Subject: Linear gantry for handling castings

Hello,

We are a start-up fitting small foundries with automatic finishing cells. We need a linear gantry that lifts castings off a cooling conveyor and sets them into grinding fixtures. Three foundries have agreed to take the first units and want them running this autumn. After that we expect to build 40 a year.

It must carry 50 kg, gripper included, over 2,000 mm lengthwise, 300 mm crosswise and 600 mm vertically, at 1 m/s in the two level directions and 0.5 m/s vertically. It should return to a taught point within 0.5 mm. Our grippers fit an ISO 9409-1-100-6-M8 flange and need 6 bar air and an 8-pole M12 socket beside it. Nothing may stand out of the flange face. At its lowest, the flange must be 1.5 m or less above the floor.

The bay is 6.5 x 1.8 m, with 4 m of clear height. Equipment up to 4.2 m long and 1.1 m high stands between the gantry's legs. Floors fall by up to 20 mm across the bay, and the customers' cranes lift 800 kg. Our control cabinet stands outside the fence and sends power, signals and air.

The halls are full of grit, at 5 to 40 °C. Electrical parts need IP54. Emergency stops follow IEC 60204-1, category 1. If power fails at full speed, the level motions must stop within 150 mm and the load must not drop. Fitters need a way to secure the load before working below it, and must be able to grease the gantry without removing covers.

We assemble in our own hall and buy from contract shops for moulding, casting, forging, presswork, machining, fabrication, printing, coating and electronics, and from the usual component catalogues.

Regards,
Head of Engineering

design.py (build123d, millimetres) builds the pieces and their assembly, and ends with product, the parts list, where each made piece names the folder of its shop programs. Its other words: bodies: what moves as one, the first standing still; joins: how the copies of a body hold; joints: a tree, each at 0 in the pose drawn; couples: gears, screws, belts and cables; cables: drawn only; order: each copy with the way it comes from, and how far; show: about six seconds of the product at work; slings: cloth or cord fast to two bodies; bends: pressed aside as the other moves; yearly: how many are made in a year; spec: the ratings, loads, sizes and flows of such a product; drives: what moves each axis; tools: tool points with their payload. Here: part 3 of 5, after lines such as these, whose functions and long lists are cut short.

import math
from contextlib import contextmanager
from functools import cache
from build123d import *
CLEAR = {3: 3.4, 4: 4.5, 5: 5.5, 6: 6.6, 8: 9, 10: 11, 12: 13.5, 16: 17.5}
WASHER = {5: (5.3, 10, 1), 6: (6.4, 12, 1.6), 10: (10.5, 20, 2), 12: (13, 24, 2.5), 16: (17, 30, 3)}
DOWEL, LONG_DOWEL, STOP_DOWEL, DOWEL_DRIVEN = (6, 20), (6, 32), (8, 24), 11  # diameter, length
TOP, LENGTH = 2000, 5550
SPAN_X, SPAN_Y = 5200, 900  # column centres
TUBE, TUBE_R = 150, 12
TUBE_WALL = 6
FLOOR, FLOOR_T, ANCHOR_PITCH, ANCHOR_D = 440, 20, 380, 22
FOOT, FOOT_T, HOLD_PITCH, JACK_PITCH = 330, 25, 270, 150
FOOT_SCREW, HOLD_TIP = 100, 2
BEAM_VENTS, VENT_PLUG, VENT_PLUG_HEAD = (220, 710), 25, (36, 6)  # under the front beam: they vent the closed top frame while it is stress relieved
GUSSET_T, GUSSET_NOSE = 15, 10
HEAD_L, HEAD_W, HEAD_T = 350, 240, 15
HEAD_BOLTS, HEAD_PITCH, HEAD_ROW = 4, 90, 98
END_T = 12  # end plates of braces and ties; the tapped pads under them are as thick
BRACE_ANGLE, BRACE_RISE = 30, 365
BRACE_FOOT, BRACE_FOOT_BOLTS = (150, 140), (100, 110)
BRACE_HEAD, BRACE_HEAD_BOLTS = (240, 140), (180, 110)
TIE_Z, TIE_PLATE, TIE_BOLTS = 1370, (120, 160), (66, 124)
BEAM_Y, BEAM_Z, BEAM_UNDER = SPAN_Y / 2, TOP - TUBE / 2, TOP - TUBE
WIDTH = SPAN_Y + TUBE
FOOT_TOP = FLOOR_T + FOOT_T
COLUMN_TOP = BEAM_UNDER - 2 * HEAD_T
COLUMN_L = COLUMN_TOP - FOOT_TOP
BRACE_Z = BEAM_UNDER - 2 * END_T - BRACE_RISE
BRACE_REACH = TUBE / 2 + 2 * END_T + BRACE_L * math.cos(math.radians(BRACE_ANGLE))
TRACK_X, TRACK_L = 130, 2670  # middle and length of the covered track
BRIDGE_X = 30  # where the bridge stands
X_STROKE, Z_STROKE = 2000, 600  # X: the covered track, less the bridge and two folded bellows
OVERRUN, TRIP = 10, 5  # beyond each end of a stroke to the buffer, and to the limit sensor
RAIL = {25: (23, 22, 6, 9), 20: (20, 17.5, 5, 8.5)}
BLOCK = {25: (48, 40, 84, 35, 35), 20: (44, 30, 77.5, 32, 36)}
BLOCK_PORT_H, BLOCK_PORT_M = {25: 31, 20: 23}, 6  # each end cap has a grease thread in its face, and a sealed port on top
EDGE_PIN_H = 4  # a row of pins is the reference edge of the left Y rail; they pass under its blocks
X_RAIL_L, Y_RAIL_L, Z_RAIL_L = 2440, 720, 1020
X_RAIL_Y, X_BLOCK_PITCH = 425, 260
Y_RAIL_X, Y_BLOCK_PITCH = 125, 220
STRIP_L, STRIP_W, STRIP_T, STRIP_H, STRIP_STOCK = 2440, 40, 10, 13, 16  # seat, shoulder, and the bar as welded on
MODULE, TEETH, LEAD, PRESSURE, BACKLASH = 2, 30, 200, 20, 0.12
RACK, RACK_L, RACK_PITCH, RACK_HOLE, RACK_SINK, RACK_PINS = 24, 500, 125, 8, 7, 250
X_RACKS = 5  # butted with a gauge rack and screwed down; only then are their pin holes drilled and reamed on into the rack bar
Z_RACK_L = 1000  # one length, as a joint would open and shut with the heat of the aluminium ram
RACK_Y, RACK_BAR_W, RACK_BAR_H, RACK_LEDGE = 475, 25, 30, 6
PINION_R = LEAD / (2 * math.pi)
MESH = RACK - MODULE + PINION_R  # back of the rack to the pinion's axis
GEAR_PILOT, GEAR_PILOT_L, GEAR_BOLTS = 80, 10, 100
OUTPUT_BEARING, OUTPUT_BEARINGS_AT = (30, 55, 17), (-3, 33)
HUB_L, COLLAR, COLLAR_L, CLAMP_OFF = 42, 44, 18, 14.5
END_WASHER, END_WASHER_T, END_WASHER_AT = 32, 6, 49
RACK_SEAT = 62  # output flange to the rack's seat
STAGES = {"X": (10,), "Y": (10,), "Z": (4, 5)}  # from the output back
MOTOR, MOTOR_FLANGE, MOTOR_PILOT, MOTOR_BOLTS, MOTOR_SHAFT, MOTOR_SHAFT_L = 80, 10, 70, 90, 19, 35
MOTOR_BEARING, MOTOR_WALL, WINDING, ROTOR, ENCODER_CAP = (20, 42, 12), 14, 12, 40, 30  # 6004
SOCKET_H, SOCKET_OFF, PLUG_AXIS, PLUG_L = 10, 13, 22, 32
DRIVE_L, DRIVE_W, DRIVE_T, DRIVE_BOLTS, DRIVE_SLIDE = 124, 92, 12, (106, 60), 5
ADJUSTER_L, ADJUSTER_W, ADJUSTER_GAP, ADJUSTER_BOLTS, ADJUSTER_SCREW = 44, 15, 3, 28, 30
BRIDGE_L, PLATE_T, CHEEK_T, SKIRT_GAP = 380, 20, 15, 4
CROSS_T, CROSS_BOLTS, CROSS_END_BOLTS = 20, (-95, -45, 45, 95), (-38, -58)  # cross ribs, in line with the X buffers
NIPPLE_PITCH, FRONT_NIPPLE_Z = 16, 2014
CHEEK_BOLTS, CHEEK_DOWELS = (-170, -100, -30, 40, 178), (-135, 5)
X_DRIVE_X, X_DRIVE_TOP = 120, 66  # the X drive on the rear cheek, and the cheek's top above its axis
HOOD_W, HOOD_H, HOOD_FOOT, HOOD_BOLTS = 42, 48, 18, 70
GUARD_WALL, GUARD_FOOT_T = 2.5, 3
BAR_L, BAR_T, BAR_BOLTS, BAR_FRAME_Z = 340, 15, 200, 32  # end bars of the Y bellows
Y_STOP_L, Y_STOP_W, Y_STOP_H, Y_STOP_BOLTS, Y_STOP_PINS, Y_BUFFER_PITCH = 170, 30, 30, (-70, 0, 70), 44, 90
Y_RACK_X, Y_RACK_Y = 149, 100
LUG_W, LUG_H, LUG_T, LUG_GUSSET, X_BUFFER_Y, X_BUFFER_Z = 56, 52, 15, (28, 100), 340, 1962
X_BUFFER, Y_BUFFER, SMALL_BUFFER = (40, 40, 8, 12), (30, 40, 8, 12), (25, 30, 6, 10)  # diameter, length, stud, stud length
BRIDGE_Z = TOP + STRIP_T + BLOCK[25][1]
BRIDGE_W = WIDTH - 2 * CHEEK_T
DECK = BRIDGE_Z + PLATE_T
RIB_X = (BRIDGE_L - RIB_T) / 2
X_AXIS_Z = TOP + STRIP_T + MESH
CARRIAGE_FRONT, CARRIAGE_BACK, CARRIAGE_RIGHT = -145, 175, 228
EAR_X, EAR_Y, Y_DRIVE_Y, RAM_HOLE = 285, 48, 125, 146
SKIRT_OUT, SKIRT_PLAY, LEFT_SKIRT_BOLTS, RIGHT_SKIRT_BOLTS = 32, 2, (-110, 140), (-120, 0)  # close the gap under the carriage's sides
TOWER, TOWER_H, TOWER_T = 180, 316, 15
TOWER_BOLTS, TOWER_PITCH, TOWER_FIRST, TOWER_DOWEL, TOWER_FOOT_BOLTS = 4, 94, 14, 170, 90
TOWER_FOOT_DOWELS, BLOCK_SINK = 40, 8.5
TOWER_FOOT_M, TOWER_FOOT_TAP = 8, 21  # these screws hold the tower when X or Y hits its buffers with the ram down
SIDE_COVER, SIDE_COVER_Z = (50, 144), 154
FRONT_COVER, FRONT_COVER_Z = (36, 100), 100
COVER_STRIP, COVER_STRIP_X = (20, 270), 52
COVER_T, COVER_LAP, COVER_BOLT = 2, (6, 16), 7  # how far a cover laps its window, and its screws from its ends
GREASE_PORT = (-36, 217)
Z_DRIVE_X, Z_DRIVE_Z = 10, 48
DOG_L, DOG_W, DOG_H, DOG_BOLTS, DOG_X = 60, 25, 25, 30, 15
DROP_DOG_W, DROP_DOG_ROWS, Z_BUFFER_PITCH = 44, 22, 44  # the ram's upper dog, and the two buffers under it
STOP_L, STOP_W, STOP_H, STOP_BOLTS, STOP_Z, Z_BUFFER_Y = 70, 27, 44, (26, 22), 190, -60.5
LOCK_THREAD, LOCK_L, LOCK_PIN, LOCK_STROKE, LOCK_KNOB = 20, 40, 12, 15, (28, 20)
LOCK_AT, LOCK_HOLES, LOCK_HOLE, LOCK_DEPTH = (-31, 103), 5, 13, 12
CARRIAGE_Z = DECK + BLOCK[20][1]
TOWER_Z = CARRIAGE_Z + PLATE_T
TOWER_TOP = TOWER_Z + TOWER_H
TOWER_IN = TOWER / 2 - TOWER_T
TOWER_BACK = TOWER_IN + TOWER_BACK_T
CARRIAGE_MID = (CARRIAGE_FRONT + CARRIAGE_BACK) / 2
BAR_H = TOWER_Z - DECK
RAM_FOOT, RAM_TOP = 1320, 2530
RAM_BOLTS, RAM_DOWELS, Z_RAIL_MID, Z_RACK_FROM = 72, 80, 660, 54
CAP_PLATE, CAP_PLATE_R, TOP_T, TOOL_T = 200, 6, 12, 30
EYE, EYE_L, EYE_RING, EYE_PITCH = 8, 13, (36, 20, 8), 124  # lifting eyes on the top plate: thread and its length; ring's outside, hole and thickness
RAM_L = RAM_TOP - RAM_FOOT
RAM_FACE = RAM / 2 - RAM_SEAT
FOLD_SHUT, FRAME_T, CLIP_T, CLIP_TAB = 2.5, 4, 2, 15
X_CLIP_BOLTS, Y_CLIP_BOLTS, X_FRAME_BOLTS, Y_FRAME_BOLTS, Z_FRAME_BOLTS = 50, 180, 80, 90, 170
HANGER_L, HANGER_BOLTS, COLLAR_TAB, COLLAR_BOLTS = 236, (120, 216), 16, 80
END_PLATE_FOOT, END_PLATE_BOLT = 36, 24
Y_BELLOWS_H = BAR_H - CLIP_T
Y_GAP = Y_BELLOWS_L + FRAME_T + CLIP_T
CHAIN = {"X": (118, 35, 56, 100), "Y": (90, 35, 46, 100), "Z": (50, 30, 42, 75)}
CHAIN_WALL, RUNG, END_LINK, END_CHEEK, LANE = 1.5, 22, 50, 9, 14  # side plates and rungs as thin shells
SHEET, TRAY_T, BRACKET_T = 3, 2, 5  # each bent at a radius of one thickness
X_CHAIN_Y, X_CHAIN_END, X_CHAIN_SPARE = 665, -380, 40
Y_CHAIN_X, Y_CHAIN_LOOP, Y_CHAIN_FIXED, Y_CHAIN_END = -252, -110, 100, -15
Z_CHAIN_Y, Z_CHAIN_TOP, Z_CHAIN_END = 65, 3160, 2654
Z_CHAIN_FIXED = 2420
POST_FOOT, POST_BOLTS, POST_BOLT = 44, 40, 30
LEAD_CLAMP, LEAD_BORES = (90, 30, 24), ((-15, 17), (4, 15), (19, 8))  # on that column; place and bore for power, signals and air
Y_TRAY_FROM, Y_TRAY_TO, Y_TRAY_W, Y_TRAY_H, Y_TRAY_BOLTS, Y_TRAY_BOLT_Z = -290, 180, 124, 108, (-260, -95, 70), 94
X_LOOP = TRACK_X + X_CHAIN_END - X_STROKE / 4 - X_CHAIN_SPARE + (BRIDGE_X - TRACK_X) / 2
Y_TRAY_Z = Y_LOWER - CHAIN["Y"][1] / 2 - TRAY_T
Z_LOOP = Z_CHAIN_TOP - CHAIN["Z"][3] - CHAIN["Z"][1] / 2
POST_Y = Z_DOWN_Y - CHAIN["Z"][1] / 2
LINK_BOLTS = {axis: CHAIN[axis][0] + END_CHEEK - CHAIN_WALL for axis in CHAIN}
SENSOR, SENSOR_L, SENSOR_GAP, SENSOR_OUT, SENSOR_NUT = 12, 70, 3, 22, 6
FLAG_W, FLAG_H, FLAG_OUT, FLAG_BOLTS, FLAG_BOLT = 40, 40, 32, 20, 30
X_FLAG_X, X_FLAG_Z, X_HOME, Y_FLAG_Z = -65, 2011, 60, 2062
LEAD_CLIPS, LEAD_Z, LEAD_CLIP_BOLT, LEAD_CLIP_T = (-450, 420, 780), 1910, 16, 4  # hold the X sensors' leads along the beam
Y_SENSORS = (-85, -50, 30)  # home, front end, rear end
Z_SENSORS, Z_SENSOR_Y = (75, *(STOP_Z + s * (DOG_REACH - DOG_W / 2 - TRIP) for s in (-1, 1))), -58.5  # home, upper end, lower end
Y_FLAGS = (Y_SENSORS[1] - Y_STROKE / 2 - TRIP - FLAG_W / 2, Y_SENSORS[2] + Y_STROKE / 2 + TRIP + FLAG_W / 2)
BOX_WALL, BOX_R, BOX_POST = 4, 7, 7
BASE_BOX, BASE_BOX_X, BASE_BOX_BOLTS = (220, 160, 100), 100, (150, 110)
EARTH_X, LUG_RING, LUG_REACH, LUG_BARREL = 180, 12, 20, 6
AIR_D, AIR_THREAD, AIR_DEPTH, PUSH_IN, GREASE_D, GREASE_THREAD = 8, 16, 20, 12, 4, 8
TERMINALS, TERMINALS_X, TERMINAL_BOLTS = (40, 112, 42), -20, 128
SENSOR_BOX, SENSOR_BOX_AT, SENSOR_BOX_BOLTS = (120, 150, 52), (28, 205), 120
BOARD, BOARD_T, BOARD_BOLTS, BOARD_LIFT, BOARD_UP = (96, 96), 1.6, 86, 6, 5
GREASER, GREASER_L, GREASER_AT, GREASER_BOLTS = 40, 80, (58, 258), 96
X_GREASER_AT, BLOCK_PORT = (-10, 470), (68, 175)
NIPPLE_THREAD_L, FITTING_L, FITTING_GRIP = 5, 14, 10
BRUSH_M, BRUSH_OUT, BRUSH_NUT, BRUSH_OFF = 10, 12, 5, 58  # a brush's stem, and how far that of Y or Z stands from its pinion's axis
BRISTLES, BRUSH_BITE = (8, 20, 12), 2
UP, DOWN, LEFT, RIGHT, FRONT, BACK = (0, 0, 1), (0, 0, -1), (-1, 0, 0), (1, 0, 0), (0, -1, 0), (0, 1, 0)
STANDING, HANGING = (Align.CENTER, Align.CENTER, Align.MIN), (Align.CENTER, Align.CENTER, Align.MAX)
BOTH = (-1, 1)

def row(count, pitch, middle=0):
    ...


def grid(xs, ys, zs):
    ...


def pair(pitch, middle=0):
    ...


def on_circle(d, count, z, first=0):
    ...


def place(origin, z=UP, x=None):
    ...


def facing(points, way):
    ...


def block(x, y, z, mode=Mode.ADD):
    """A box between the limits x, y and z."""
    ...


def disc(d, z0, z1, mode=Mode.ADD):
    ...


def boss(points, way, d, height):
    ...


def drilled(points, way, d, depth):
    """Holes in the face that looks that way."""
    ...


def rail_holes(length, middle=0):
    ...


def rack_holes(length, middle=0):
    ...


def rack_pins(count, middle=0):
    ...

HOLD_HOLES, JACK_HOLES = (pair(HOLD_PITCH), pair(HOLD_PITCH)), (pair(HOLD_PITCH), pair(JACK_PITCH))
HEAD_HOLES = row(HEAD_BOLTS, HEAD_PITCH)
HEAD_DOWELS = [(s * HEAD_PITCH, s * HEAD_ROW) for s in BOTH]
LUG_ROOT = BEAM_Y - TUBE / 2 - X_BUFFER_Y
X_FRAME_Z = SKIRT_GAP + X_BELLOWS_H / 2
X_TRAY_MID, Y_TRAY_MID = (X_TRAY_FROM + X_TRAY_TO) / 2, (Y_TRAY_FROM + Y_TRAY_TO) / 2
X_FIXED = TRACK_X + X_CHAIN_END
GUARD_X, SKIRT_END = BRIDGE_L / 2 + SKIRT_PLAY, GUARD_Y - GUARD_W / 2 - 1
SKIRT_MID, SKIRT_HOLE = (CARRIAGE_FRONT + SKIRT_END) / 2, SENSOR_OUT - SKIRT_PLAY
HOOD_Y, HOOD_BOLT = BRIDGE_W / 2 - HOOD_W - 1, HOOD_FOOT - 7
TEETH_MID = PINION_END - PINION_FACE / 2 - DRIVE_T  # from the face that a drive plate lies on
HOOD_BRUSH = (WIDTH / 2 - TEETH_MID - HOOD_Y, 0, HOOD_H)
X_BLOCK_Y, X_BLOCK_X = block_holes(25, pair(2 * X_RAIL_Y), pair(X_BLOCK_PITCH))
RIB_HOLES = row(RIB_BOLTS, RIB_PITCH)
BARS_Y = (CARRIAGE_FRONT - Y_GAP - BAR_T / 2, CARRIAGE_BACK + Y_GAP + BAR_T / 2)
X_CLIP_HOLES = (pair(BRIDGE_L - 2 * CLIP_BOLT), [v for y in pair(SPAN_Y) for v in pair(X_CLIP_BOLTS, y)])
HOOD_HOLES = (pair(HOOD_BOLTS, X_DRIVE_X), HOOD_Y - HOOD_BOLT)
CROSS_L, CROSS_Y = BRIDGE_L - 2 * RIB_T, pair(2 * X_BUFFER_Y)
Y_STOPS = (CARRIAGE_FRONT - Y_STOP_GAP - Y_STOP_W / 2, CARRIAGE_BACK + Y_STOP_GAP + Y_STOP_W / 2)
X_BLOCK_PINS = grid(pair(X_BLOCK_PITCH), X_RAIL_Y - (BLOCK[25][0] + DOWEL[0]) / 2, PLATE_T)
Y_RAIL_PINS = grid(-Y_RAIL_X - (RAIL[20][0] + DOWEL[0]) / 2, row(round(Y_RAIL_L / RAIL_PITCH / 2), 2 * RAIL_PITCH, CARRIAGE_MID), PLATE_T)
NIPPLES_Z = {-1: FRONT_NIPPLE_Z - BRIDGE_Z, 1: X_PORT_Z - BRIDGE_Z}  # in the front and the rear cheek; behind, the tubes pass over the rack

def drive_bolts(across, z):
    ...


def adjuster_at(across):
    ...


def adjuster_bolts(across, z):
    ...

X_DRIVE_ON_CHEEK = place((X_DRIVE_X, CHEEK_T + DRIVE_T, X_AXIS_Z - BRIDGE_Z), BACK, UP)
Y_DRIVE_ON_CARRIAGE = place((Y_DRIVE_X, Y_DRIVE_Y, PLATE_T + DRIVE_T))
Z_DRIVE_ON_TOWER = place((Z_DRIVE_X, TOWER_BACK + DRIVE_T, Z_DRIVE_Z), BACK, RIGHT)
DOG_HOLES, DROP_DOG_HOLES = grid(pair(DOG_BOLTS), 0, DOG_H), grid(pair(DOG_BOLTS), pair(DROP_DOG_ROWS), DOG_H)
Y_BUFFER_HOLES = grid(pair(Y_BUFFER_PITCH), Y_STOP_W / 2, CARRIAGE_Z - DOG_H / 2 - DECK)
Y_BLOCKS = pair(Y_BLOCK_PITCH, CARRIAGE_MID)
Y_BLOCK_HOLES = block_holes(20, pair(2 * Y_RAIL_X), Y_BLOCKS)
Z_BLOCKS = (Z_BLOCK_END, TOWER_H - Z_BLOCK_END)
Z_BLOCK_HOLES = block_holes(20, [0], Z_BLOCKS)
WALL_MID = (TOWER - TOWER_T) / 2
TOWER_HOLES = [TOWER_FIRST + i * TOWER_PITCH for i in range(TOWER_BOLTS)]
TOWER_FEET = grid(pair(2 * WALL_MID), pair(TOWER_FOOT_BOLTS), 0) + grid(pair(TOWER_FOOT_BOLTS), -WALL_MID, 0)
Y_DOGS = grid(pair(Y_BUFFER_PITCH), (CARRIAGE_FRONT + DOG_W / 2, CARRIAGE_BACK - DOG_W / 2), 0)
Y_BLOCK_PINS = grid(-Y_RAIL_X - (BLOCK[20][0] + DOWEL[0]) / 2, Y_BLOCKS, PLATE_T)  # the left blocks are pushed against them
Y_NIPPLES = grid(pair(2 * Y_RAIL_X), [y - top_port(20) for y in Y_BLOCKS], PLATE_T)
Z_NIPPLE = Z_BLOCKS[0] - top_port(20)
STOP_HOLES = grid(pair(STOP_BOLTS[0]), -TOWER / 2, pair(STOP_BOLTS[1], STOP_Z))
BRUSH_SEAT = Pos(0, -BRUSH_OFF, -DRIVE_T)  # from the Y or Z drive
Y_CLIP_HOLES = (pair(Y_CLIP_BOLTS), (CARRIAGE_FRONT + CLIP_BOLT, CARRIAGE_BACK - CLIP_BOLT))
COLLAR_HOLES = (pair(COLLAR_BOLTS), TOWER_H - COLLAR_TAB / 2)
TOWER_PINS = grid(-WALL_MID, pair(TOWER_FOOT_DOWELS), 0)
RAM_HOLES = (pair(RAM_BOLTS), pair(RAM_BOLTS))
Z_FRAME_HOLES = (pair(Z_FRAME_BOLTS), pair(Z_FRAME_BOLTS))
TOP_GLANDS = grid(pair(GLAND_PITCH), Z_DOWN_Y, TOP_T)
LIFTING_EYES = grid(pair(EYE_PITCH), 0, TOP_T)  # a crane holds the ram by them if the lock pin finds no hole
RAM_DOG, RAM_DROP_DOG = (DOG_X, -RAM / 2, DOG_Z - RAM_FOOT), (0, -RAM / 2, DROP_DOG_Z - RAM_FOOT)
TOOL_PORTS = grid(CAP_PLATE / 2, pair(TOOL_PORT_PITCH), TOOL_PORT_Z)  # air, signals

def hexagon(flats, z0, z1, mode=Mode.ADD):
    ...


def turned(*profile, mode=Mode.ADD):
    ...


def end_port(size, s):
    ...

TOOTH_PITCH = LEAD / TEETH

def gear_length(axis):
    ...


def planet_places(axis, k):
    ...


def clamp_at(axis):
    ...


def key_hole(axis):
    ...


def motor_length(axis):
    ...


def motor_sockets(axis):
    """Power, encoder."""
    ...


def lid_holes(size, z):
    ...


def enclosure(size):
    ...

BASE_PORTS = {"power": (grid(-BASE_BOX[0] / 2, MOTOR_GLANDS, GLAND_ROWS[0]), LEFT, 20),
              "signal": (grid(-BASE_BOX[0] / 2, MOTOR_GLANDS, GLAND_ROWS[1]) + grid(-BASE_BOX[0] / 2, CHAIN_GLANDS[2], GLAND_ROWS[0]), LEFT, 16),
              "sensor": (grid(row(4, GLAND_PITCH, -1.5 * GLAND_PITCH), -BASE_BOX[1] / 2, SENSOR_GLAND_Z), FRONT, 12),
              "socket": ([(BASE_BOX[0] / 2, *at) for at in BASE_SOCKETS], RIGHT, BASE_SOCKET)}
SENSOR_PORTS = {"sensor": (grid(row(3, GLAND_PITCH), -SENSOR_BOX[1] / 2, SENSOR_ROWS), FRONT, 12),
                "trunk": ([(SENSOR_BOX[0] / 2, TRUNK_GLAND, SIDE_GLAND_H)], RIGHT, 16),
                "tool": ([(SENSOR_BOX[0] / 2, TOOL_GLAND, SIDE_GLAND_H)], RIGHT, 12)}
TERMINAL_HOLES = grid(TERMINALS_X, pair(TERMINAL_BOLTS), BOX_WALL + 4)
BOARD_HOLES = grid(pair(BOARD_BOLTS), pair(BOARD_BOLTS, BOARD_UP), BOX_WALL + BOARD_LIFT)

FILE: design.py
@cache
def make_base_box():
    with BuildPart() as p:
        enclosure(BASE_BOX)
        for points, way, d in BASE_PORTS.values():
            drilled(points, way, d, BOX_WALL)
        drilled(grid(pair(BASE_BOX_BOLTS[0]), pair(BASE_BOX_BOLTS[1]), BOX_WALL), UP, CLEAR[5], BOX_WALL)
        boss(TERMINAL_HOLES, DOWN, 12, 4)
        drilled(TERMINAL_HOLES, UP, 4, 7)
    return p.part


@cache
def make_sensor_box():
    with BuildPart() as p:
        enclosure(SENSOR_BOX)
        for points, way, d in SENSOR_PORTS.values():
            drilled(points, way, d, BOX_WALL)
        drilled(grid(0, pair(SENSOR_BOX_BOLTS), BOX_WALL), UP, CLEAR[5], BOX_WALL)
        boss(BOARD_HOLES, DOWN, 7, BOARD_LIFT)
        drilled(BOARD_HOLES, UP, 3, 8)
    return p.part


@cache
def make_terminals():
    """A row of terminals on a length of top-hat rail (EN 60715)."""
    with BuildPart() as p:
        block(pair(35), pair(TERMINAL_BOLTS + 14), (0, 2))
        block(pair(TERMINALS[0]), pair(TERMINALS[1]), (2, TERMINALS[2] - 12))
        with Locations(grid(0, row(16, TERMINALS[1] / 16), 2)):
            Box(TERMINALS[0] - 14, TERMINALS[1] / 16 - 1, TERMINALS[2] - 2, align=STANDING)
        drilled(grid(0, pair(TERMINAL_BOLTS), 2), UP, CLEAR[4], 2)
    return p.part


@cache
def make_earth_lug():
    """A crimped ring terminal, DIN 46234; the wire leaves toward +x."""
    with BuildPart() as p:
        disc(LUG_RING, 0, 1)
        block((0, LUG_REACH), pair(LUG_BARREL - 2), (0, 1))
        boss([(LUG_REACH, 0, LUG_BARREL / 2 + 0.2)], LEFT, LUG_BARREL, 9)
        disc(WASHER[6][0], 0, 1, Mode.SUBTRACT)
    return p.part


GLANDS = {12: (15, 22, 6.5), 16: (19, 25, 10), 20: (24, 30, 13)}  # flats, height, bore


@cache
def make_gland(m):
    flats, height, bore = GLANDS[m]
    with BuildPart() as p:
        turned((0, -8), (m / 2, -8), (m / 2, 5.5), (0.56 * flats, 5.5), (0.56 * flats, height - 6), (0.4 * flats, height), (0, height))
        hexagon(flats, 0, 3.5)
        disc(bore, -8, height, Mode.SUBTRACT)
    return p.part


@cache
def make_socket(m, back, mouth):
    """A round panel socket, with a keyway in its mouth."""
    with BuildPart() as p:
        disc(m, -back, 0)
        hexagon(1.25 * mouth + 4, 0, 5)
        disc(1.25 * mouth, 5, 18)
        disc(mouth, 6, 18, Mode.SUBTRACT)
        block((0, 9 * mouth / 16), pair(3), (6, 18), Mode.SUBTRACT)
    return p.part


@cache
def make_air_inlet():
    """A bulkhead fitting; a hose is pushed in at each end."""
    with BuildPart() as p:
        disc(AIR_THREAD, -AIR_DEPTH, 0)
        hexagon(AIR_THREAD + 3, 0, 6)
        disc(AIR_D + 6, 6, 14)
        disc(AIR_D - 2, -AIR_DEPTH, 14, Mode.SUBTRACT)
        drilled([(0, 0, 14)], UP, AIR_D, PUSH_IN)
        drilled([(0, 0, -AIR_DEPTH)], DOWN, AIR_D, PUSH_IN)
    return p.part


@cache
def make_grease_fitting():
    """Bored through: it grips the tube, which runs on."""
    with BuildPart() as p:
        disc(GREASE_THREAD, -GREASE_THREAD, 0)
        hexagon(GREASE_THREAD + 2, 0, 6)
        disc(GREASE_D + 5, 6, 14)
        disc(GREASE_D, -GREASE_THREAD, 14, Mode.SUBTRACT)
    return p.part


@cache
def make_tube_fitting():
    """A push-in stud for a grease tube."""
    with BuildPart() as p:
        disc(BLOCK_PORT_M, -NIPPLE_THREAD_L, 0)
        hexagon(BLOCK_PORT_M + 2, 0, 6)
        disc(GREASE_D + 4, 6, FITTING_L)
        disc(2, -NIPPLE_THREAD_L, FITTING_L, Mode.SUBTRACT)
        drilled([(0, 0, FITTING_L)], UP, GREASE_D, FITTING_GRIP)
    return p.part

@cache
def make_nipple():
    """DIN 71412 A."""
    r = BLOCK_PORT_M / 2
    with BuildPart() as p:
        turned((0, -NIPPLE_THREAD_L), (r, -NIPPLE_THREAD_L), (r, 3), (2.2, 4), (2.2, 6), (3.25, 8), (2, 10.5), (0, 10.5))
        hexagon(7, 0, 3)
        disc(1.5, -NIPPLE_THREAD_L, 10.5, Mode.SUBTRACT)
    return p.part


BRISTLE_ROOT = PINION_R + MODULE - BRUSH_BITE + BRISTLES[2]  # from the pinion's axis
X_BRUSH_L, SIDE_BRUSH_L = DECK + HOOD_H - X_AXIS_Z - BRISTLE_ROOT, BRUSH_OFF - BRISTLE_ROOT


def brush_stem(wall, bore):
    disc(BRUSH_M, -wall, BRUSH_OUT)
    disc(2, -bore, BRUSH_OUT, Mode.SUBTRACT)
    drilled([(0, 0, BRUSH_OUT)], UP, GREASE_D, FITTING_GRIP)


@cache
def make_x_brush():
    """The grease comes down the stem into the bristles."""
    with BuildPart() as p:
        block(pair(BRISTLES[0] + 6), pair(BRISTLES[1] + 2), (-X_BRUSH_L, -GUARD_WALL))
        brush_stem(GUARD_WALL, X_BRUSH_L)
    return p.part


@cache
def make_side_brush():
    """Its bristles stand out toward +y."""
    with BuildPart() as p:
        block(pair(BRISTLES[0] + 6), (-BRUSH_M / 2 - 2, SIDE_BRUSH_L), (-TEETH_MID - BRISTLES[1] / 2, -PLATE_T))
        brush_stem(PLATE_T, TEETH_MID + 2)
        drilled([(0, SIDE_BRUSH_L, -TEETH_MID)], BACK, 1.5, SIDE_BRUSH_L)
    return p.part


@cache
def make_bristles():
    with BuildPart() as p:
        Box(*BRISTLES, align=STANDING)
    return p.part


@cache
def make_vent_plug():
    with BuildPart() as p:
        disc(VENT_PLUG, -TUBE_WALL - 2, 0)
        disc(VENT_PLUG_HEAD[0], 0, VENT_PLUG_HEAD[1])
        chamfer(p.edges().sort_by(Axis.Z)[-1], 1.5)
        hexagon(10, 1, VENT_PLUG_HEAD[1], Mode.SUBTRACT)
    return p.part


@cache
def make_lead_clamp():
    with BuildPart() as p:
        Box(*LEAD_CLAMP, align=STANDING)
        fillet(p.edges().filter_by(Axis.Z), 5)
        drilled(grid(pair(TIE_BOLTS[0]), 0, LEAD_CLAMP[2]), UP, CLEAR[10], LEAD_CLAMP[2])
        for x, d in LEAD_BORES:
            drilled([(x, LEAD_CLAMP[1] / 2, LEAD_CLAMP[2] / 2)], BACK, d, LEAD_CLAMP[1])
    return p.part


@cache
def make_lifting_eye():
    """DIN 580."""
    outside, hole, thick = EYE_RING
    middle = outside / 2 + 1
    with BuildPart() as p:
        disc(EYE, -EYE_L, 0)
        disc(20, 0, 6)
        boss([(0, -thick / 2, middle)], BACK, outside, thick)
        drilled([(0, thick / 2, middle)], BACK, hole, thick)
    return p.part


@cache
def make_lead_clip():
    with BuildPart() as p:
        block(pair(12), (-LEAD_CLIP_BOLT - 6, 0), (0, LEAD_CLIP_T))
        block(pair(12), pair(18), (0, SENSOR_OUT + 5))
        block(pair(12), pair(13), pair(4.5, SENSOR_OUT), Mode.SUBTRACT)
        drilled([(0, -LEAD_CLIP_BOLT, LEAD_CLIP_T)], UP, CLEAR[5], LEAD_CLIP_T)
    return p.part


@cache
def make_sensor():
    """Inductive, M12 x 1; it looks along -z."""
    with BuildPart() as p:
        disc(SENSOR, 0, SENSOR_L - 6)
        disc(SENSOR - 3, 0, SENSOR_L)
    return p.part


@cache
def make_lubricator():
    """A spring-loaded grease cartridge and its metering valves, on a foot."""
    with BuildPart() as p:
        block(pair(GREASER - 10), (0, 4), pair(GREASER_BOLTS + 14))
        boss([(0, GREASER / 2 + 2, -GREASER_L / 2)], UP, GREASER, GREASER_L)
        drilled(grid(0, 4, pair(GREASER_BOLTS)), BACK, CLEAR[5], 4)
    return p.part


# ================================================================ where each copy sits, in the order of assembly
PLACES, BODIES, JOINS, SEATS, STEPS = {}, {"frame": []}, [], {}, [[]]


def fit(piece, body, places):
    """Books copies of a piece on a body, and gives their names."""
    places = list(places) if isinstance(places, (list, tuple)) else [places]
    names = [f"{piece}-{len(PLACES.get(piece, [])) + k + 1}" for k in range(len(places))]
    PLACES.setdefault(piece, []).extend(places)
    BODIES.setdefault(body, []).extend(names)
    SEATS.update(zip(names, places))
    return names


def way_of(at, way=UP):
    return [round(v, 6) + 0.0 for v in (at * Pos(way)).position - at.position]


def put(names, way=UP, travel=100):
    STEPS[-1].append({"put": names, "from": list(way), "travel": travel})
    return names


def put_along(names, travel, way=UP, side=None):
    """Each copy comes in along its own axis; in a tight place it is first brought there from the side."""
    for direction in dict.fromkeys(tuple(way_of(SEATS[n], way)) for n in names):
        alike = [n for n in names if tuple(way_of(SEATS[n], way)) == direction]
        if side:
            STEPS[-1].append({"put": alike, "path": [[travel * v for v in direction], list(side)]})
        else:
            put(alike, direction, travel)
    return names


@contextmanager
def aside(name, **way_in):
    STEPS.append([])
    yield
    steps = STEPS.pop()
    STEPS[-1] += [{"group": name, "steps": steps}, {"put": ["@" + name], **way_in}]


def coming(way, travel):
    return {"from": list(way), "travel": travel}


def join(how, ones, others):
    JOINS.extend([a, b, how] for a in ones for b in others)


def on(frames, points, way=UP):
    return [f * at for f in (frames if isinstance(frames, list) else [frames]) for at in facing(points, way)]


def screws(m, length, body, seats, side=None):
    return put_along(fit(f"Screw M{m}x{length}", body, seats), length + m + 5, side=side)


def sunk(m, length, body, frames, points, way=UP, depth=None):
    """Screws on the floors of counterbores whose mouths are at the points."""
    return screws(m, length, body, [at * Pos(0, 0, -(depth or m + 0.5)) for at in on(frames, points, way)])


def nuts(m, body, seats, side=None):
    return put_along(fit(f"Nut M{m}", body, seats), 2 * m + 5, side=side)


def lock_nuts(body, seats):
    return put_along(fit("Lock nut", body, seats), 15)


def sealed(body, seats):
    """Screws through the floor of a box, each on a sealing washer."""
    put_along(fit("Sealing washer", body, seats), 10)
    screws(5, 16, body, [at * Pos(0, 0, WASHER[5][2]) for at in seats])


def washers(m, body, seats, travel=10):
    put_along(fit(f"Washer M{m}", body, seats), travel)
    return [at * Pos(0, 0, WASHER[m][2]) for at in seats]


def dowels(body, seats, piece, size=DOWEL, driven=DOWEL_DRIVEN, kind="Dowel"):
    """Pins that are driven so far into the piece at the seats."""
    join("press", put_along(fit("{} {}x{}".format(kind, *size), body, [at * Pos(0, 0, -driven) for at in seats]), 40), piece)


def dowel_pairs(body, pairs, piece, size=DOWEL):
    """A dowel at the first seat of each pair locates. A diamond pin at the second only clocks: it is driven with its lands square to the line between them."""
    dowels(body, [first for first, _ in pairs], piece, size)
    dowels(body, [place(second.position, way_of(second), tuple(first.position - second.position)) for first, second in pairs], piece, size, kind="Diamond pin")


def dogs(body, seats, piece, name="Stop dog", holes=DOG_HOLES):
    dowels(body, seats, piece, STOP_DOWEL)
    put_along(fit(name, body, seats), 50)
    sunk(8, 30, body, seats, holes)


def brush(axis, piece, body, at, root):
    """It comes with its bristles bonded on, and goes through its wall from the pinion's side."""
    holder, bristles = fit(piece, body, at), fit("Bristles", body, at * root)
    BRUSHES[axis] = bristles[0]
    join("glue", holder, bristles)
    put(holder + bristles, way_of(at, DOWN), 60)
    put_along(fit("Brush nut", body, at), 20)


def rails(size, name, length, body, frames, block_body, blocks):
    _, height, m, sink = RAIL[size]
    put_along(fit(f"{name} rail", body, frames), 60)
    sunk(m, 20, body, frames, grid(rail_holes(length), 0, height), UP, sink)
    for pick in (0, 1):
        put_along(fit(f"{name} guide block", block_body, blocks[pick::2]), length + 100, RIGHT)


def racks(body, drive, start, count, base, piece="Rack", length=RACK_L):
    """Lengths of rack end to end, each screwed and pinned to the base; the pinion stands at start from the first one's end."""
    frames = [drive * place((-MESH, start - k * length, -RACK_SEAT), UP, FRONT) for k in range(count)]
    names = [put_along(fit(piece, body, at), 60)[0] for at in frames]
    sunk(6, 30, body, frames, grid(rack_holes(length, length / 2), RACK_HOLE, RACK), UP, RACK_SINK)
    pins = grid(rack_pins(1, length / 2), RACK_HOLE, 0)  # the round one lies toward the middle of the run
    dowel_pairs(body, [on(at, pins[:: -1 if k < count / 2 else 1]) for k, at in enumerate(frames)], base, LONG_DOWEL)
    return names[int(start // length)]


def build_drive(axis, body, at, start, turn, leads):
    """Reducer, drive plate, pinion and servo are built up aside, then slid into mesh. Gives the plugs' places."""
    across, length = axis == "X", gear_length(axis)
    out = at * Rot(0, 0, math.degrees(-start % TOOTH_PITCH / PINION_R))
    motor, rear = at * Pos(0, 0, length) * Rot(0, 0, turn), motor_length(axis)
    output, rotor = f"{axis} output", f"{axis} rotor"
    with aside(f"{axis} drive", path=[[DRIVE_SLIDE * v for v in way_of(at, RIGHT)], [90 * v for v in way_of(at)]]):
        gears = fit(f"{axis} reducer housing", body, at) + fit(f"{axis} reducer seal", body, at * Pos(0, 0, -GEAR_PILOT_L))
        gears += fit(f"{axis} taper roller bearing", body, on(at, grid(0, 0, OUTPUT_BEARINGS_AT)))
        gears += fit(f"{axis} reducer bearing", body, at * Pos(0, 0, length - HUB_L + 2))
        gears += fit(f"{axis} output shaft", output, out) + fit(f"{axis} planet", output, on(out, planet_places(axis, 0)))
        if len(STAGES[axis]) > 1:
            gears += fit("Z middle carrier", "Z stage", at) + fit("Z first planet", "Z stage", on(at, planet_places(axis, 1)))
        hub = fit(f"{axis} input hub", rotor, at)
        put(gears + hub)
        put_along(fit("X drive plate" if across else "Drive plate", body, at), 80, DOWN)
        sunk(6, 16, body, at, on_circle(GEAR_BOLTS, 4, -DRIVE_T, 45), DOWN)
        put_along(fit("Key", output, out), 60, RIGHT)
        put_along(fit("Pinion", output, out), 60, DOWN)
        put_along(fit("Pinion washer", output, on(out, [(0, 0, -END_WASHER_AT)], DOWN)), 30)
        put_along(fit("Pinion screw", output, on(out, [(0, 0, -END_WASHER_AT - END_WASHER_T)], DOWN)), 40)
        servo = fit(f"{axis} motor case", body, motor) + fit(f"{axis} motor stator", body, motor)
        servo += fit(f"{axis} motor bearing", body, on(motor, grid(0, 0, (MOTOR_WALL - MOTOR_BEARING[2], rear - MOTOR_WALL))))
        servo += fit(f"{axis} encoder", body, motor * Pos(0, 0, rear)) + fit(f"{axis} encoder cap", body, motor * Pos(0, 0, rear))
        servo += fit(f"{axis} brake", body, motor)
        shaft = fit(f"{axis} motor rotor", rotor, motor)
        put(servo + shaft, way_of(at), 60)
        screws(5, 20, body, on(motor, on_circle(MOTOR_BOLTS, 4, MOTOR_FLANGE, 45)))
        put_along(fit("Screw M5x16", rotor, on(at, [(6, CLAMP_OFF, clamp_at(axis))], RIGHT)), 60)
        join("clamp", hub, shaft)
        join("press", put_along(fit("Reducer plug", body, on(at, [key_hole(axis)], RIGHT)), 15), gears[:1])
    screws(6, 25, body, washers(6, body, on(at, drive_bolts(across, 0)), length + rear // 2))
    edge = adjuster_at(across)
    put_along(fit("Adjuster", body, at * Pos(edge, 0, 0)), 30, RIGHT)
    screws(6, 25, body, on(at, adjuster_bolts(across, 0)))
    nuts(6, body, on(at, [(edge + ADJUSTER_W / 2, 0, -DRIVE_T / 2)], RIGHT))
    screws(6, ADJUSTER_SCREW, body, on(at, [(edge - ADJUSTER_W / 2 - ADJUSTER_GAP + ADJUSTER_SCREW, 0, -DRIVE_T / 2)], RIGHT))
    plugs = [place((motor * Pos(s)).position, way_of(motor, BACK), leads) for s in motor_sockets(axis)]
    put_along(fit("Motor plug", body, plugs[0]) + fit("Encoder plug", body, plugs[1]), 30)
    return [(p * Pos(PLUG_L - 18, 0, PLUG_AXIS)).position for p in plugs]


def bellows(name, body, at, ends, way, travel):
    """The cloth comes bonded to its two end frames: (piece, body, place) each."""
    cloth, frames = fit(name, body, at), [fit(*end)[0] for end in ends]
    join("glue", cloth, frames)
    put(cloth + frames, way, travel)
    SLINGS.append([cloth[0], *(end[1] for end in ends)])


def chain(axis, fixed, moving, at, way):
    lower, upper = RUNS[axis]
    links = [at * Pos(lower, 0, -CHAIN[axis][3]), at * Pos(upper, 0, CHAIN[axis][3])]
    band, ends = fit(f"Cable chain {axis}", fixed, at), fit(f"{axis} end link", fixed, links[0]) + fit(f"{axis} end link", moving, links[1])
    join("snap", band, ends)
    put(band + ends, way, 300)
    SLINGS.append([band[0], fixed, moving])
    return links


def link_holes(axis, z):
    return grid(END_LINK / 2, pair(LINK_BOLTS[axis]), z)


def fit_ports(body, box, ports, names):
    for (points, way, _), name in zip(ports.values(), names):
        for piece, at in zip(name if isinstance(name, tuple) else [name] * len(points), on(box, points, way)):
            put_along(fit(piece, body, at), 30)


SLINGS = []
RUNS = {"X": (X_FIXED - X_LOOP, BRIDGE_X + X_CHAIN_END - X_LOOP), "Y": (Y_CHAIN_FIXED - Y_CHAIN_LOOP, Y_CHAIN_END - Y_CHAIN_LOOP),
        "Z": (Z_LOOP - Z_CHAIN_FIXED, Z_LOOP - Z_CHAIN_END)}
BRIDGE, CARRIAGE, TOWER_AT, RAM_AT = (Pos(BRIDGE_X, 0, z) for z in (BRIDGE_Z, CARRIAGE_Z, TOWER_Z, RAM_FOOT))
DRIVES = {"X": BRIDGE * Pos(0, BRIDGE_W / 2, 0) * X_DRIVE_ON_CHEEK, "Y": CARRIAGE * Y_DRIVE_ON_CARRIAGE, "Z": TOWER_AT * Z_DRIVE_ON_TOWER}
ON_RACK = {"X": TRACK_X + X_RACKS * RACK_L / 2 - BRIDGE_X - X_DRIVE_X, "Y": Y_RACK_Y + RACK_L / 2 - Y_DRIVE_Y,
           "Z": TOWER_Z + Z_DRIVE_Z - RAM_FOOT - Z_RACK_FROM}
CORNERS = [(sx, sy) for sx in BOTH for sy in BOTH]
COLUMNS = [Pos(sx * SPAN_X / 2, sy * BEAM_Y, 0) * Rot(0, 0, 90 + 90 * sx) for sx, sy in CORNERS]  # +x of each looks inward
PADS = [Pos(sx * SPAN_X / 2, sy * BEAM_Y, COLUMN_TOP + HEAD_T) * Rot(0, 0, 90 + 90 * sy) for sx, sy in CORNERS]  # -y of each looks outward
TIE_SEATS = [place((sx * SPAN_X / 2, sy * (SPAN_Y - TUBE) / 2, TIE_Z), (0, -sy, 0)) for sx, sy in CORNERS]
BRACE_SEATS = [(c * place((TUBE / 2, 0, BRACE_Z), RIGHT, UP), c * place((BRACE_REACH, 0, BEAM_UNDER), DOWN)) for c in COLUMNS]
ON_PAD = Pos(0, 0, END_T)
MESHING, PLUGS, BRUSHES = {}, {}, {}
SIDE_BRISTLES = place((0, SIDE_BRUSH_L, -TEETH_MID), BACK)

# Screws without a lock nut go in with medium thread locker.

# ---- columns, levelled on their floor plates and tied in pairs
put(fit("Floor plate", "frame", COLUMNS))
for k, c in enumerate(COLUMNS, 1):
    with aside(f"column {k}", **coming(UP, 200)):
        foot = put(fit("Foot plate", "frame", c * Pos(0, 0, FLOOR_T)))
        column = put(fit("Column", "frame", PADS[k - 1] * Pos(0, 0, -COLUMN_L - HEAD_T)))
        head = put(fit("Head plate", "frame", c * Pos(0, 0, COLUMN_TOP)))
        low = put_along(fit("Foot gusset", "frame", [c * Rot(0, 0, a) * place((TUBE / 2, GUSSET_T / 2, FOOT_TOP), FRONT)
                                                     for a in range(0, 360, 90)]), 150, RIGHT)
        high = put_along(fit("Head gusset", "frame", [c * Rot(0, 0, a) * place((TUBE / 2, -GUSSET_T / 2, COLUMN_TOP), BACK) for a in (0, 180)]), 150, RIGHT)
        seats = put_along(fit("Tie pad", "frame", TIE_SEATS[k - 1]) + fit("Brace foot pad", "frame", BRACE_SEATS[k - 1][0]), 50)
        join("weld", column, foot + head + low + high + seats)
        join("weld", foot, low)
        join("weld", head, high)
FEET = [Pos(c.position) for c in COLUMNS]
for s in BOTH:
    jacks, holds, side = (s * HOLD_PITCH / 2, JACK_HOLES[1]), (s * HOLD_PITCH / 2, HOLD_HOLES[1]), (s * FLOOR, 0, 0)
    nuts(16, "frame", on(FEET, grid(*jacks, FOOT_TOP)) + washers(16, "frame", on(FEET, grid(*holds, FOOT_TOP))), side)
    put_along(fit(f"Bolt M16x{FOOT_SCREW}", "frame", on(FEET, grid(*jacks, FLOOR_T + FOOT_SCREW) + grid(*holds, HOLD_TIP + FOOT_SCREW))), FOOT_SCREW, side=side)
for sx in BOTH:
    ends = [at * ON_PAD for at, corner in zip(TIE_SEATS, CORNERS) if corner[0] == sx]
    with aside("left tie" if sx < 0 else "right tie", **coming((sx, 0, 0), 300)):
        tie = put(fit("Tie", "frame", Pos(sx * SPAN_X / 2, 0, TIE_Z) * Rot(0, 0, 90)))
        join("weld", tie, put_along(fit("Tie plate", "frame", ends), 50, DOWN))
    screws(10, 25, "frame", washers(10, "frame", on(ends, grid(pair(TIE_BOLTS[0]), pair(TIE_BOLTS[1]), END_T))))

# ---- the top frame, welded and machined as one, and its braces
LUGS = [place((TRACK_X + sx * ((BRIDGE_L + X_STROKE) / 2 + OVERRUN + X_BUFFER[1] + LUG_T), sy * X_BUFFER_Y, X_BUFFER_Z), (-sx, 0, 0), (0, sy, 0))
        for sx, sy in CORNERS]
with aside("top frame", **coming(UP, 300)):
    beams = put(fit("Front beam", "frame", Pos(0, -BEAM_Y, BEAM_Z)) + fit("Rear beam", "frame", Pos(0, BEAM_Y, BEAM_Z)))
    end_beams = put_along(fit("End beam", "frame", [Pos(sx * (LENGTH - TUBE) / 2, 0, BEAM_Z) * Rot(0, 0, -90 * sx) for sx in BOTH]), 200, BACK)
    join("weld", beams, end_beams)
    pads = put(fit("Beam pad", "frame", PADS), DOWN)
    rack_bar = put(fit("Rack bar", "frame", Pos(TRACK_X, RACK_Y, TOP)))
    join("weld", rack_bar, beams[1:])
    strips = put(fit("Rail strip", "frame", [Pos(TRACK_X, sy * X_RAIL_Y, TOP) * Rot(0, 0, 90 + 90 * sy) for sy in BOTH]))
    lugs = put(fit("Stop lug", "frame", LUGS))
    backs = put(fit("Lug gusset", "frame", [at * place((LUG_ROOT, GUSSET_T / 2, 0), FRONT, LEFT) for at in LUGS]))
    seats = put(fit("Brace head pad", "frame", [high for _, high in BRACE_SEATS]), DOWN)
    for k in (0, 1):
        join("weld", [beams[k]], [strips[k], *pads[k::2], *lugs[k::2], *backs[k::2], *seats[k::2]])
    for lug, back in zip(lugs, backs):
        join("weld", [lug], [back])
nuts(12, "frame", on(PADS, grid(HEAD_HOLES, -HEAD_ROW, HEAD_T)))
for length, y in ((45, -HEAD_ROW), (30, HEAD_ROW)):
    screws(12, length, "frame", washers(12, "frame", on(PADS, grid(HEAD_HOLES, y, -HEAD_T), DOWN)))
# Once the frame is bolted and levelled on its jack screws, each dowel hole is reamed through both plates; the floor anchors are set last.
pins = put_along(fit("Dowel 10x28", "frame", on(PADS, [(*at, HEAD_T - 1) for at in HEAD_DOWELS], DOWN)), 50)
for k, pin in enumerate(pins):
    join("press", [pin], [pads[k // 2]])
put_along(fit("Vent plug", "frame", facing(grid(BEAM_VENTS, -BEAM_Y, BEAM_UNDER), DOWN)), 30)
for k, c in enumerate(COLUMNS, 1):
    low, high = (at * ON_PAD for at in BRACE_SEATS[k - 1])
    with aside(f"brace {k}", **coming(way_of(c, (1, 0, -1)), 300)):
        brace = put(fit("Brace", "frame", c * Pos(TUBE / 2 + 2 * END_T, 0, BRACE_Z) * Rot(0, -BRACE_ANGLE, 0)))
        join("weld", brace, put_along(fit("Brace foot", "frame", low) + fit("Brace head", "frame", high), 50, DOWN))
    for s in BOTH:
        screws(10, 25, "frame", washers(10, "frame", on(low, grid(pair(BRACE_FOOT_BOLTS[0]), s * BRACE_FOOT_BOLTS[1] / 2, END_T))),
               way_of(low, (0, s * 2 * TUBE, 0)))
    screws(10, 25, "frame", washers(10, "frame", on(high, grid(*map(pair, BRACE_HEAD_BOLTS), END_T))))

# ---- X: rails, rack, buffers and the bridge
rails(25, "X", X_RAIL_L, "frame", [Pos(TRACK_X, y, TOP + STRIP_T) for y in pair(2 * X_RAIL_Y)], "bridge",
      [Pos(x, y, TOP + STRIP_T) for y in pair(2 * X_RAIL_Y) for x in pair(X_BLOCK_PITCH, BRIDGE_X)])
X_PORTS = {(sx, sy): Pos(BRIDGE_X + sx * X_BLOCK_PITCH / 2, sy * X_RAIL_Y, TOP + STRIP_T) * place(end_port(25, -sx), (-sx, 0, 0)) for sx, sy in CORNERS}
put_along(fit("Tube fitting", "bridge", list(X_PORTS.values())), 20)
MESHING["X"] = racks("frame", DRIVES["X"], ON_RACK["X"], X_RACKS, rack_bar)
put_along(fit("X buffer", "frame", on(LUGS, [(0, 0, LUG_T)])), 30)
CHEEKS = [BRIDGE * Pos(0, s * BRIDGE_W / 2, 0) for s in BOTH]
with aside("bridge", **coming(UP, 200)):
    deck = put(fit("Bridge plate", "bridge", BRIDGE))
    put(fit("Left rib", "bridge", BRIDGE * Pos(-RIB_X, 0, 0)) + fit("Right rib", "bridge", BRIDGE * Pos(RIB_X, 0, 0)), DOWN)
    put(fit("Cross rib", "bridge", on(BRIDGE, grid(0, CROSS_Y, 0))), DOWN, 150)
    for s in BOTH:
        sunk(8, 30, "bridge", BRIDGE, grid(s * BRIDGE_L / 2, CROSS_Y, CROSS_END_BOLTS), (s, 0, 0))
    sunk(8, 30, "bridge", BRIDGE, grid(pair(2 * RIB_X), RIB_HOLES, PLATE_T) + grid(CROSS_BOLTS, CROSS_Y, PLATE_T))
    dowels("bridge", on(BRIDGE, X_BLOCK_PINS), deck, LONG_DOWEL, LONG_DOWEL[1])
    put(fit("Front cheek", "bridge", CHEEKS[0]), FRONT)
    dowel_pairs("bridge", [on(CHEEKS[1], grid(CHEEK_DOWELS[::-1], 0, PLATE_T / 2), BACK)], deck)  # the round one is nearer the X drive
    put(fit("Rear cheek", "bridge", CHEEKS[1]), BACK)
    for s, at in zip(BOTH, CHEEKS):
        sunk(6, 20, "bridge", at, grid(CHEEK_BOLTS, s * CHEEK_T, PLATE_T / 2), (0, s, 0))
        put_along(fit("Grease nipple", "bridge", on(at, grid(pair(NIPPLE_PITCH), s * CHEEK_T, NIPPLES_Z[s]), (0, s, 0))), 20)
        put_along(fit("Tube fitting", "bridge", on(at, grid(pair(NIPPLE_PITCH), 0, NIPPLES_Z[s]), (0, -s, 0))), 20)
    flags = [place((BRIDGE_X + X_FLAG_X, WIDTH / 2, X_FLAG_Z), UP, BACK)] + [place((BRIDGE_X + BRIDGE_L / 2, y, Y_FLAG_Z), DOWN, RIGHT) for y in Y_FLAGS]
    put_along(fit("Flag", "bridge", flags), 50, RIGHT)
    screws(5, 12, "bridge", on(flags, grid(SHEET, pair(FLAG_BOLTS), FLAG_BOLT), RIGHT))
    put(fit("Y tray", "bridge", Pos(BRIDGE_X - BRIDGE_L / 2, Y_TRAY_MID, Y_TRAY_Z) * Rot(0, 0, 180)), LEFT)
    screws(5, 12, "bridge", facing(grid(BRIDGE_X - BRIDGE_L / 2 - TRAY_T, Y_TRAY_BOLTS, Y_TRAY_Z + Y_TRAY_BOLT_Z), LEFT))
sunk(6, 20, "bridge", BRIDGE, grid(X_BLOCK_X, X_BLOCK_Y, PLATE_T))
PLUGS["X"] = build_drive("X", "bridge", DRIVES["X"], ON_RACK["X"], -90, LEFT)
HOOD = BRIDGE * place((X_DRIVE_X, HOOD_Y, PLATE_T), UP, BACK)
X_BRUSH = HOOD * place(HOOD_BRUSH, UP, BACK)
with aside("pinion hood", **coming(UP, 100)):
    put(fit("Pinion hood", "bridge", HOOD))
    brush("X", "X brush", "bridge", X_BRUSH, place((0, 0, -X_BRUSH_L), DOWN))
screws(4, 10, "bridge", on(BRIDGE, grid(*HOOD_HOLES, PLATE_T + GUARD_FOOT_T)))

# ---- Y: rails, rack, stops and end bars. The right rail is set parallel from the left one's blocks.
dowels("bridge", on(BRIDGE, Y_RAIL_PINS), deck, driven=DOWEL[1] - EDGE_PIN_H)
rails(20, "Y", Y_RAIL_L, "bridge", [BRIDGE * place((x, CARRIAGE_MID, PLATE_T), UP, FRONT) for x in pair(2 * Y_RAIL_X)], "carriage",
      [BRIDGE * place((x, y, PLATE_T), UP, FRONT) for x in pair(2 * Y_RAIL_X) for y in Y_BLOCKS[::-1]])
MESHING["Y"] = racks("bridge", DRIVES["Y"], ON_RACK["Y"], 1, deck)
STOPS, BARS = ([BRIDGE * Pos(0, y, PLATE_T) * Rot(0, 0, 90 + 90 * s) for s, y in zip(BOTH, ys)] for ys in (Y_STOPS, BARS_Y))  # +y of each looks inward
dowel_pairs("bridge", [on(at, grid(pair(Y_STOP_PINS), 0, 0)) for at in STOPS], deck, STOP_DOWEL)
put(fit("Y stop", "bridge", STOPS))
sunk(8, 40, "bridge", STOPS, grid(Y_STOP_BOLTS, 0, Y_STOP_H))
put_along(fit("Y buffer", "bridge", on(STOPS, Y_BUFFER_HOLES, BACK)), 20)
put(fit("End bar", "bridge", BARS))
sunk(6, 55, "bridge", BARS, grid(pair(BAR_BOLTS), 0, BAR_H), UP, 7)

# ---- Z: the tower is built round the ram, then set on the Y blocks with the carriage plate
with aside("carriage", **coming(UP, RAM_L)):
    ram = put(fit("Ram", "ram", RAM_AT))
    rails(20, "Z", Z_RAIL_L, "ram", [RAM_AT * place((s * RAM_FACE, 0, Z_RAIL_MID), (s, 0, 0), UP) for s in BOTH], "carriage",
          [TOWER_AT * place((s * RAM_FACE, 0, z), (s, 0, 0), UP) for s in BOTH for z in Z_BLOCKS])
    Z_PORTS = on(TOWER_AT, grid(pair(2 * (RAM_FACE + BLOCK_PORT_H[20])), 0, Z_BLOCKS[1] - BLOCK[20][2] / 2), DOWN)
    put_along(fit("Tube fitting", "carriage", Z_PORTS), 20)
    MESHING["Z"] = racks("ram", DRIVES["Z"], ON_RACK["Z"], 1, ram, "Z rack", Z_RACK_L)
    dogs("ram", on(RAM_AT, [RAM_DROP_DOG], FRONT), ram, "Drop dog", DROP_DOG_HOLES)
    dogs("ram", on(RAM_AT, [RAM_DOG], FRONT), ram)
    master = put(fit("Tower left", "carriage", TOWER_AT * Pos(-WALL_MID, 0, 0)), LEFT)
    put(fit("Tower right", "carriage", TOWER_AT * Pos(WALL_MID, 0, 0)), RIGHT)
    for s in BOTH:
        sunk(5, 12, "carriage", TOWER_AT, grid(s * TOWER / 2, *Z_BLOCK_HOLES), (s, 0, 0), BLOCK_SINK)
        dowels("carriage", on(TOWER_AT, [(-WALL_MID, s * TOWER_IN, TOWER_DOWEL)], (0, s, 0)), master)
    dowel_pairs("carriage", [on(TOWER_AT, TOWER_PINS, DOWN)], master)
    with aside("tower front", **coming(FRONT, 100)):
        put(fit("Tower front", "carriage", TOWER_AT))
        put(fit("Buffer block", "carriage", TOWER_AT * Pos(0, -TOWER_IN, STOP_Z)), BACK)
        sunk(8, 20, "carriage", TOWER_AT, STOP_HOLES, FRONT)
        for s, across in ((-1, 0), (1, pair(Z_BUFFER_PITCH))):
            put_along(fit("Buffer", "carriage", on(TOWER_AT, grid(across, Z_BUFFER_Y, STOP_Z + s * STOP_H / 2), (0, 0, s))), 20)
    with aside("tower back", **coming(BACK, 100)):
        put(fit("Tower back", "carriage", TOWER_AT))
        brush("Z", "Side brush", "carriage", DRIVES["Z"] * BRUSH_SEAT, SIDE_BRISTLES)
    for s, face, length in ((-1, -TOWER / 2, 20), (1, TOWER_BACK, 25)):
        sunk(6, length, "carriage", TOWER_AT, grid(pair(2 * WALL_MID), face, TOWER_HOLES), (0, s, 0))
    plate = put(fit("Carriage plate", "carriage", CARRIAGE), DOWN, RAM_L)
    sunk(TOWER_FOOT_M, 30, "carriage", CARRIAGE, TOWER_FEET, DOWN)
    dogs("carriage", on(CARRIAGE, Y_DOGS, DOWN), plate)
    dowels("carriage", on(CARRIAGE, Y_BLOCK_PINS), plate, LONG_DOWEL, LONG_DOWEL[1])
    brush("Y", "Side brush", "carriage", DRIVES["Y"] * BRUSH_SEAT, SIDE_BRISTLES)
    LOCK = TOWER_AT * place((TOWER / 2, *LOCK_AT), RIGHT)
    put_along(fit("Lock body", "carriage", LOCK) + fit("Lock pin", "lock pin", LOCK), LOCK_L + 10)
sunk(5, 20, "carriage", CARRIAGE, grid(*Y_BLOCK_HOLES, PLATE_T))
put_along(fit("Grease nipple", "carriage", on(CARRIAGE, Y_NIPPLES) + [TOWER_AT * place((s * TOWER / 2, 0, Z_NIPPLE), (s, 0, 0)) for s in BOTH]), 20)
put(fit("Right skirt", "carriage", CARRIAGE * place((GUARD_X, SKIRT_MID, 0), DOWN, RIGHT)), RIGHT)
screws(4, 10, "carriage", on(CARRIAGE, grid(GUARD_X + SKIRT_HOLE, RIGHT_SKIRT_BOLTS, -TRAY_T), DOWN))
put(fit("Left skirt", "carriage", TOWER_AT * place((-BRIDGE_L / 2 - COVER_T, 0, 0), RIGHT)), LEFT)
screws(4, 10, "carriage", on(CARRIAGE, grid(-BRIDGE_L / 2 - COVER_T, LEFT_SKIRT_BOLTS, PLATE_T / 2), LEFT))
for name, size, at in (("Side cover", SIDE_COVER, place((-TOWER / 2, 0, SIDE_COVER_Z), LEFT)),
                       ("Front cover", FRONT_COVER, place((0, -TOWER / 2, FRONT_COVER_Z), FRONT)),
                       ("Cover strip", COVER_STRIP, place((COVER_STRIP_X, -TOWER / 2, TOWER_H / 2), FRONT))):
    put_along(fit(name, "carriage", TOWER_AT * at), 20)
    screws(4, 8, "carriage", on(TOWER_AT * at, grid(0, pair(size[1] - 2 * COVER_BOLT), COVER_T)))

# ---- bellows
for s, edge, bar in zip(BOTH, (CARRIAGE_FRONT, CARRIAGE_BACK), BARS):
    at = Pos(BRIDGE_X, edge, TOWER_Z - Y_BELLOWS_H) * Rot(0, 0, 90 * s)
    bellows("Bridge bellows", "bridge", at * Pos(CLIP_T, 0, 0),
            [("Y bellows end", "bridge", at * Pos(Y_GAP, 0, 0)), ("Y bellows clip", "carriage", at)], UP, 100)
    screws(4, 20, "bridge", on(bar, grid(pair(Y_FRAME_BOLTS), -BAR_T / 2, BAR_FRAME_Z), FRONT))
screws(4, 10, "carriage", on(CARRIAGE, grid(*Y_CLIP_HOLES, PLATE_T + CLIP_T)))
X_BELLOWS_L = {s: TRACK_L / 2 + s * (TRACK_X - BRIDGE_X) - BRIDGE_L / 2 - SHEET - FRAME_T - CLIP_T for s in BOTH}
for sx, sy in CORNERS:
    at = Pos(BRIDGE_X, sy * BEAM_Y, TOP + SKIRT_GAP) * Rot(0, 0, 90 - 90 * sx) * Pos(BRIDGE_L / 2, 0, 0)
    end = at * Pos(CLIP_T + X_BELLOWS_L[sx] + FRAME_T, 0, 0)
    stand = end * Pos(0, 0, -SKIRT_GAP)
    put(fit("End plate", "frame", stand))
    screws(6, 10, "frame", on(stand, grid(END_PLATE_BOLT, pair(X_FRAME_BOLTS), SHEET)))
    bellows("Track bellows left" if sx < 0 else "Track bellows right", "frame", at * Pos(CLIP_T, 0, 0),
            [("X bellows end", "frame", end), ("X bellows clip", "bridge", at)], UP, 100)
    screws(4, 8, "frame", on(stand, grid(SHEET, pair(X_FRAME_BOLTS), X_FRAME_Z), RIGHT))
screws(4, 10, "bridge", on(BRIDGE, grid(*X_CLIP_HOLES, PLATE_T + CLIP_T)))
UPPER_L, LOWER_L = RAM_TOP - TOWER_TOP - CLIP_T - FRAME_T, CARRIAGE_Z - RAM_FOOT - 2 * FRAME_T
bellows("Ram bellows upper", "carriage", Pos(BRIDGE_X, 0, TOWER_TOP + CLIP_T),
        [("Collar frame", "carriage", Pos(BRIDGE_X, 0, TOWER_TOP)), ("Upper ram frame", "ram", RAM_AT * Pos(0, 0, RAM_L - FRAME_T))], UP, 150)
for s in BOTH:
    screws(4, 10, "carriage", on(TOWER_AT, grid(s * (TOWER / 2 + CLIP_T), *COLLAR_HOLES), (s, 0, 0)))
bellows("Ram bellows lower", "carriage", RAM_AT * Pos(0, 0, FRAME_T),
        [("Hanger frame", "carriage", CARRIAGE * Pos(0, 0, -FRAME_T)), ("Lower ram frame", "ram", RAM_AT)], DOWN, LOWER_L + 50)
screws(4, 12, "carriage", on(CARRIAGE, grid(*map(pair, HANGER_BOLTS), -FRAME_T), DOWN))

# ---- the ram's two ends
RAM_HEAD, TOOL_FACE = RAM_AT * Pos(0, 0, RAM_L), RAM_AT * Pos(0, 0, -TOOL_T)
with aside("top plate", **coming(UP, 100)):
    put(fit("Top plate", "ram", RAM_HEAD))
    put(fit("Gland M16", "ram", on(RAM_HEAD, TOP_GLANDS)), UP, 30)
    put_along(fit("Lifting eye", "ram", on(RAM_HEAD, LIFTING_EYES)), 30)
sunk(6, 20, "ram", RAM_HEAD, grid(*RAM_HOLES, TOP_T))
screws(4, 16, "ram", on(RAM_HEAD, grid(*Z_FRAME_HOLES, TOP_T)))
POST = RAM_HEAD * place((0, POST_Y, TOP_T), UP, FRONT)
put(fit("Chain post", "ram", POST))
screws(6, 16, "ram", on(POST, grid(POST_BOLT, pair(POST_BOLTS), BRACKET_T)))
dowel_pairs("ram", [on(RAM_AT, grid(0, pair(RAM_DOWELS), 0), DOWN)], ram)
put(fit("Tool plate", "ram", TOOL_FACE), DOWN)
sunk(6, 40, "ram", TOOL_FACE, grid(*RAM_HOLES, 0), DOWN)
sunk(4, 16, "ram", TOOL_FACE, grid(*Z_FRAME_HOLES, 0), DOWN, TOOL_T - TOP_T)
AIR_OUTLET, TOOL_SOCKET = on(TOOL_FACE, TOOL_PORTS, RIGHT)
put_along(fit("Air outlet", "ram", AIR_OUTLET) + fit("Tool socket", "ram", TOOL_SOCKET), 40)

# ---- sensors and sensor box on the carriage, the lubricators, then the Y and Z drives
for tips, faces, way in ((grid(BRIDGE_X + BRIDGE_L / 2 + SENSOR_OUT, Y_SENSORS, Y_FLAG_Z + SENSOR_GAP), TOWER_Z - Y_FLAG_Z - SENSOR_GAP, UP),
                         (grid(BRIDGE_X + DOG_X + DOG_L / 2 + SENSOR_GAP, Z_SENSOR_Y, [TOWER_Z + z for z in Z_SENSORS]),
                          (TOWER - DOG_L) / 2 - DOG_X - SENSOR_GAP, RIGHT)):
    put_along(fit("Sensor", "carriage", facing(tips, way)), SENSOR_L)
    put_along(fit("Sensor nut", "carriage", [at * Pos(0, 0, faces) for at in facing(tips, way)]), 40)
SENSOR_BOX_ON = TOWER_AT * place((TOWER / 2, *SENSOR_BOX_AT), RIGHT, BACK)
with aside("sensor box", **coming(RIGHT, 150)):
    put(fit("Sensor box", "carriage", SENSOR_BOX_ON))
    fit_ports("carriage", SENSOR_BOX_ON, SENSOR_PORTS, ("Gland M12", "Gland M16", "Gland M12"))
sealed("carriage", on(SENSOR_BOX_ON, grid(0, pair(SENSOR_BOX_BOLTS), BOX_WALL)))
put_along(fit("Sensor board", "carriage", SENSOR_BOX_ON * Pos(0, BOARD_UP, BOX_WALL + BOARD_LIFT)), 80)
screws(3, 8, "carriage", on(SENSOR_BOX_ON * Pos(0, 0, BOARD_T), BOARD_HOLES))
put_along(fit("Sensor box lid", "carriage", SENSOR_BOX_ON * Pos(0, 0, SENSOR_BOX[2])), 50)
screws(4, 12, "carriage", on(SENSOR_BOX_ON, lid_holes(SENSOR_BOX, SENSOR_BOX[2] + BOX_WALL)))
for body, at in (("carriage", TOWER_AT * Pos(GREASER_AT[0], TOWER_BACK, GREASER_AT[1])), ("bridge", BRIDGE * place((*X_GREASER_AT, PLATE_T), RIGHT))):
    put_along(fit("Lubricator", body, at), 100, BACK)
    screws(5, 12, body, on(at, grid(0, 4, pair(GREASER_BOLTS)), BACK))
put_along(fit("Grease fitting", "carriage", on(TOWER_AT, [(GREASE_PORT[0], -TOWER / 2, GREASE_PORT[1])], FRONT)
              + on(TOWER_AT, [(BLOCK_PORT[0], TOWER_BACK, BLOCK_PORT[1])], BACK)), 20)
PLUGS["Z"] = build_drive("Z", "carriage", DRIVES["Z"], ON_RACK["Z"], 90, FRONT)
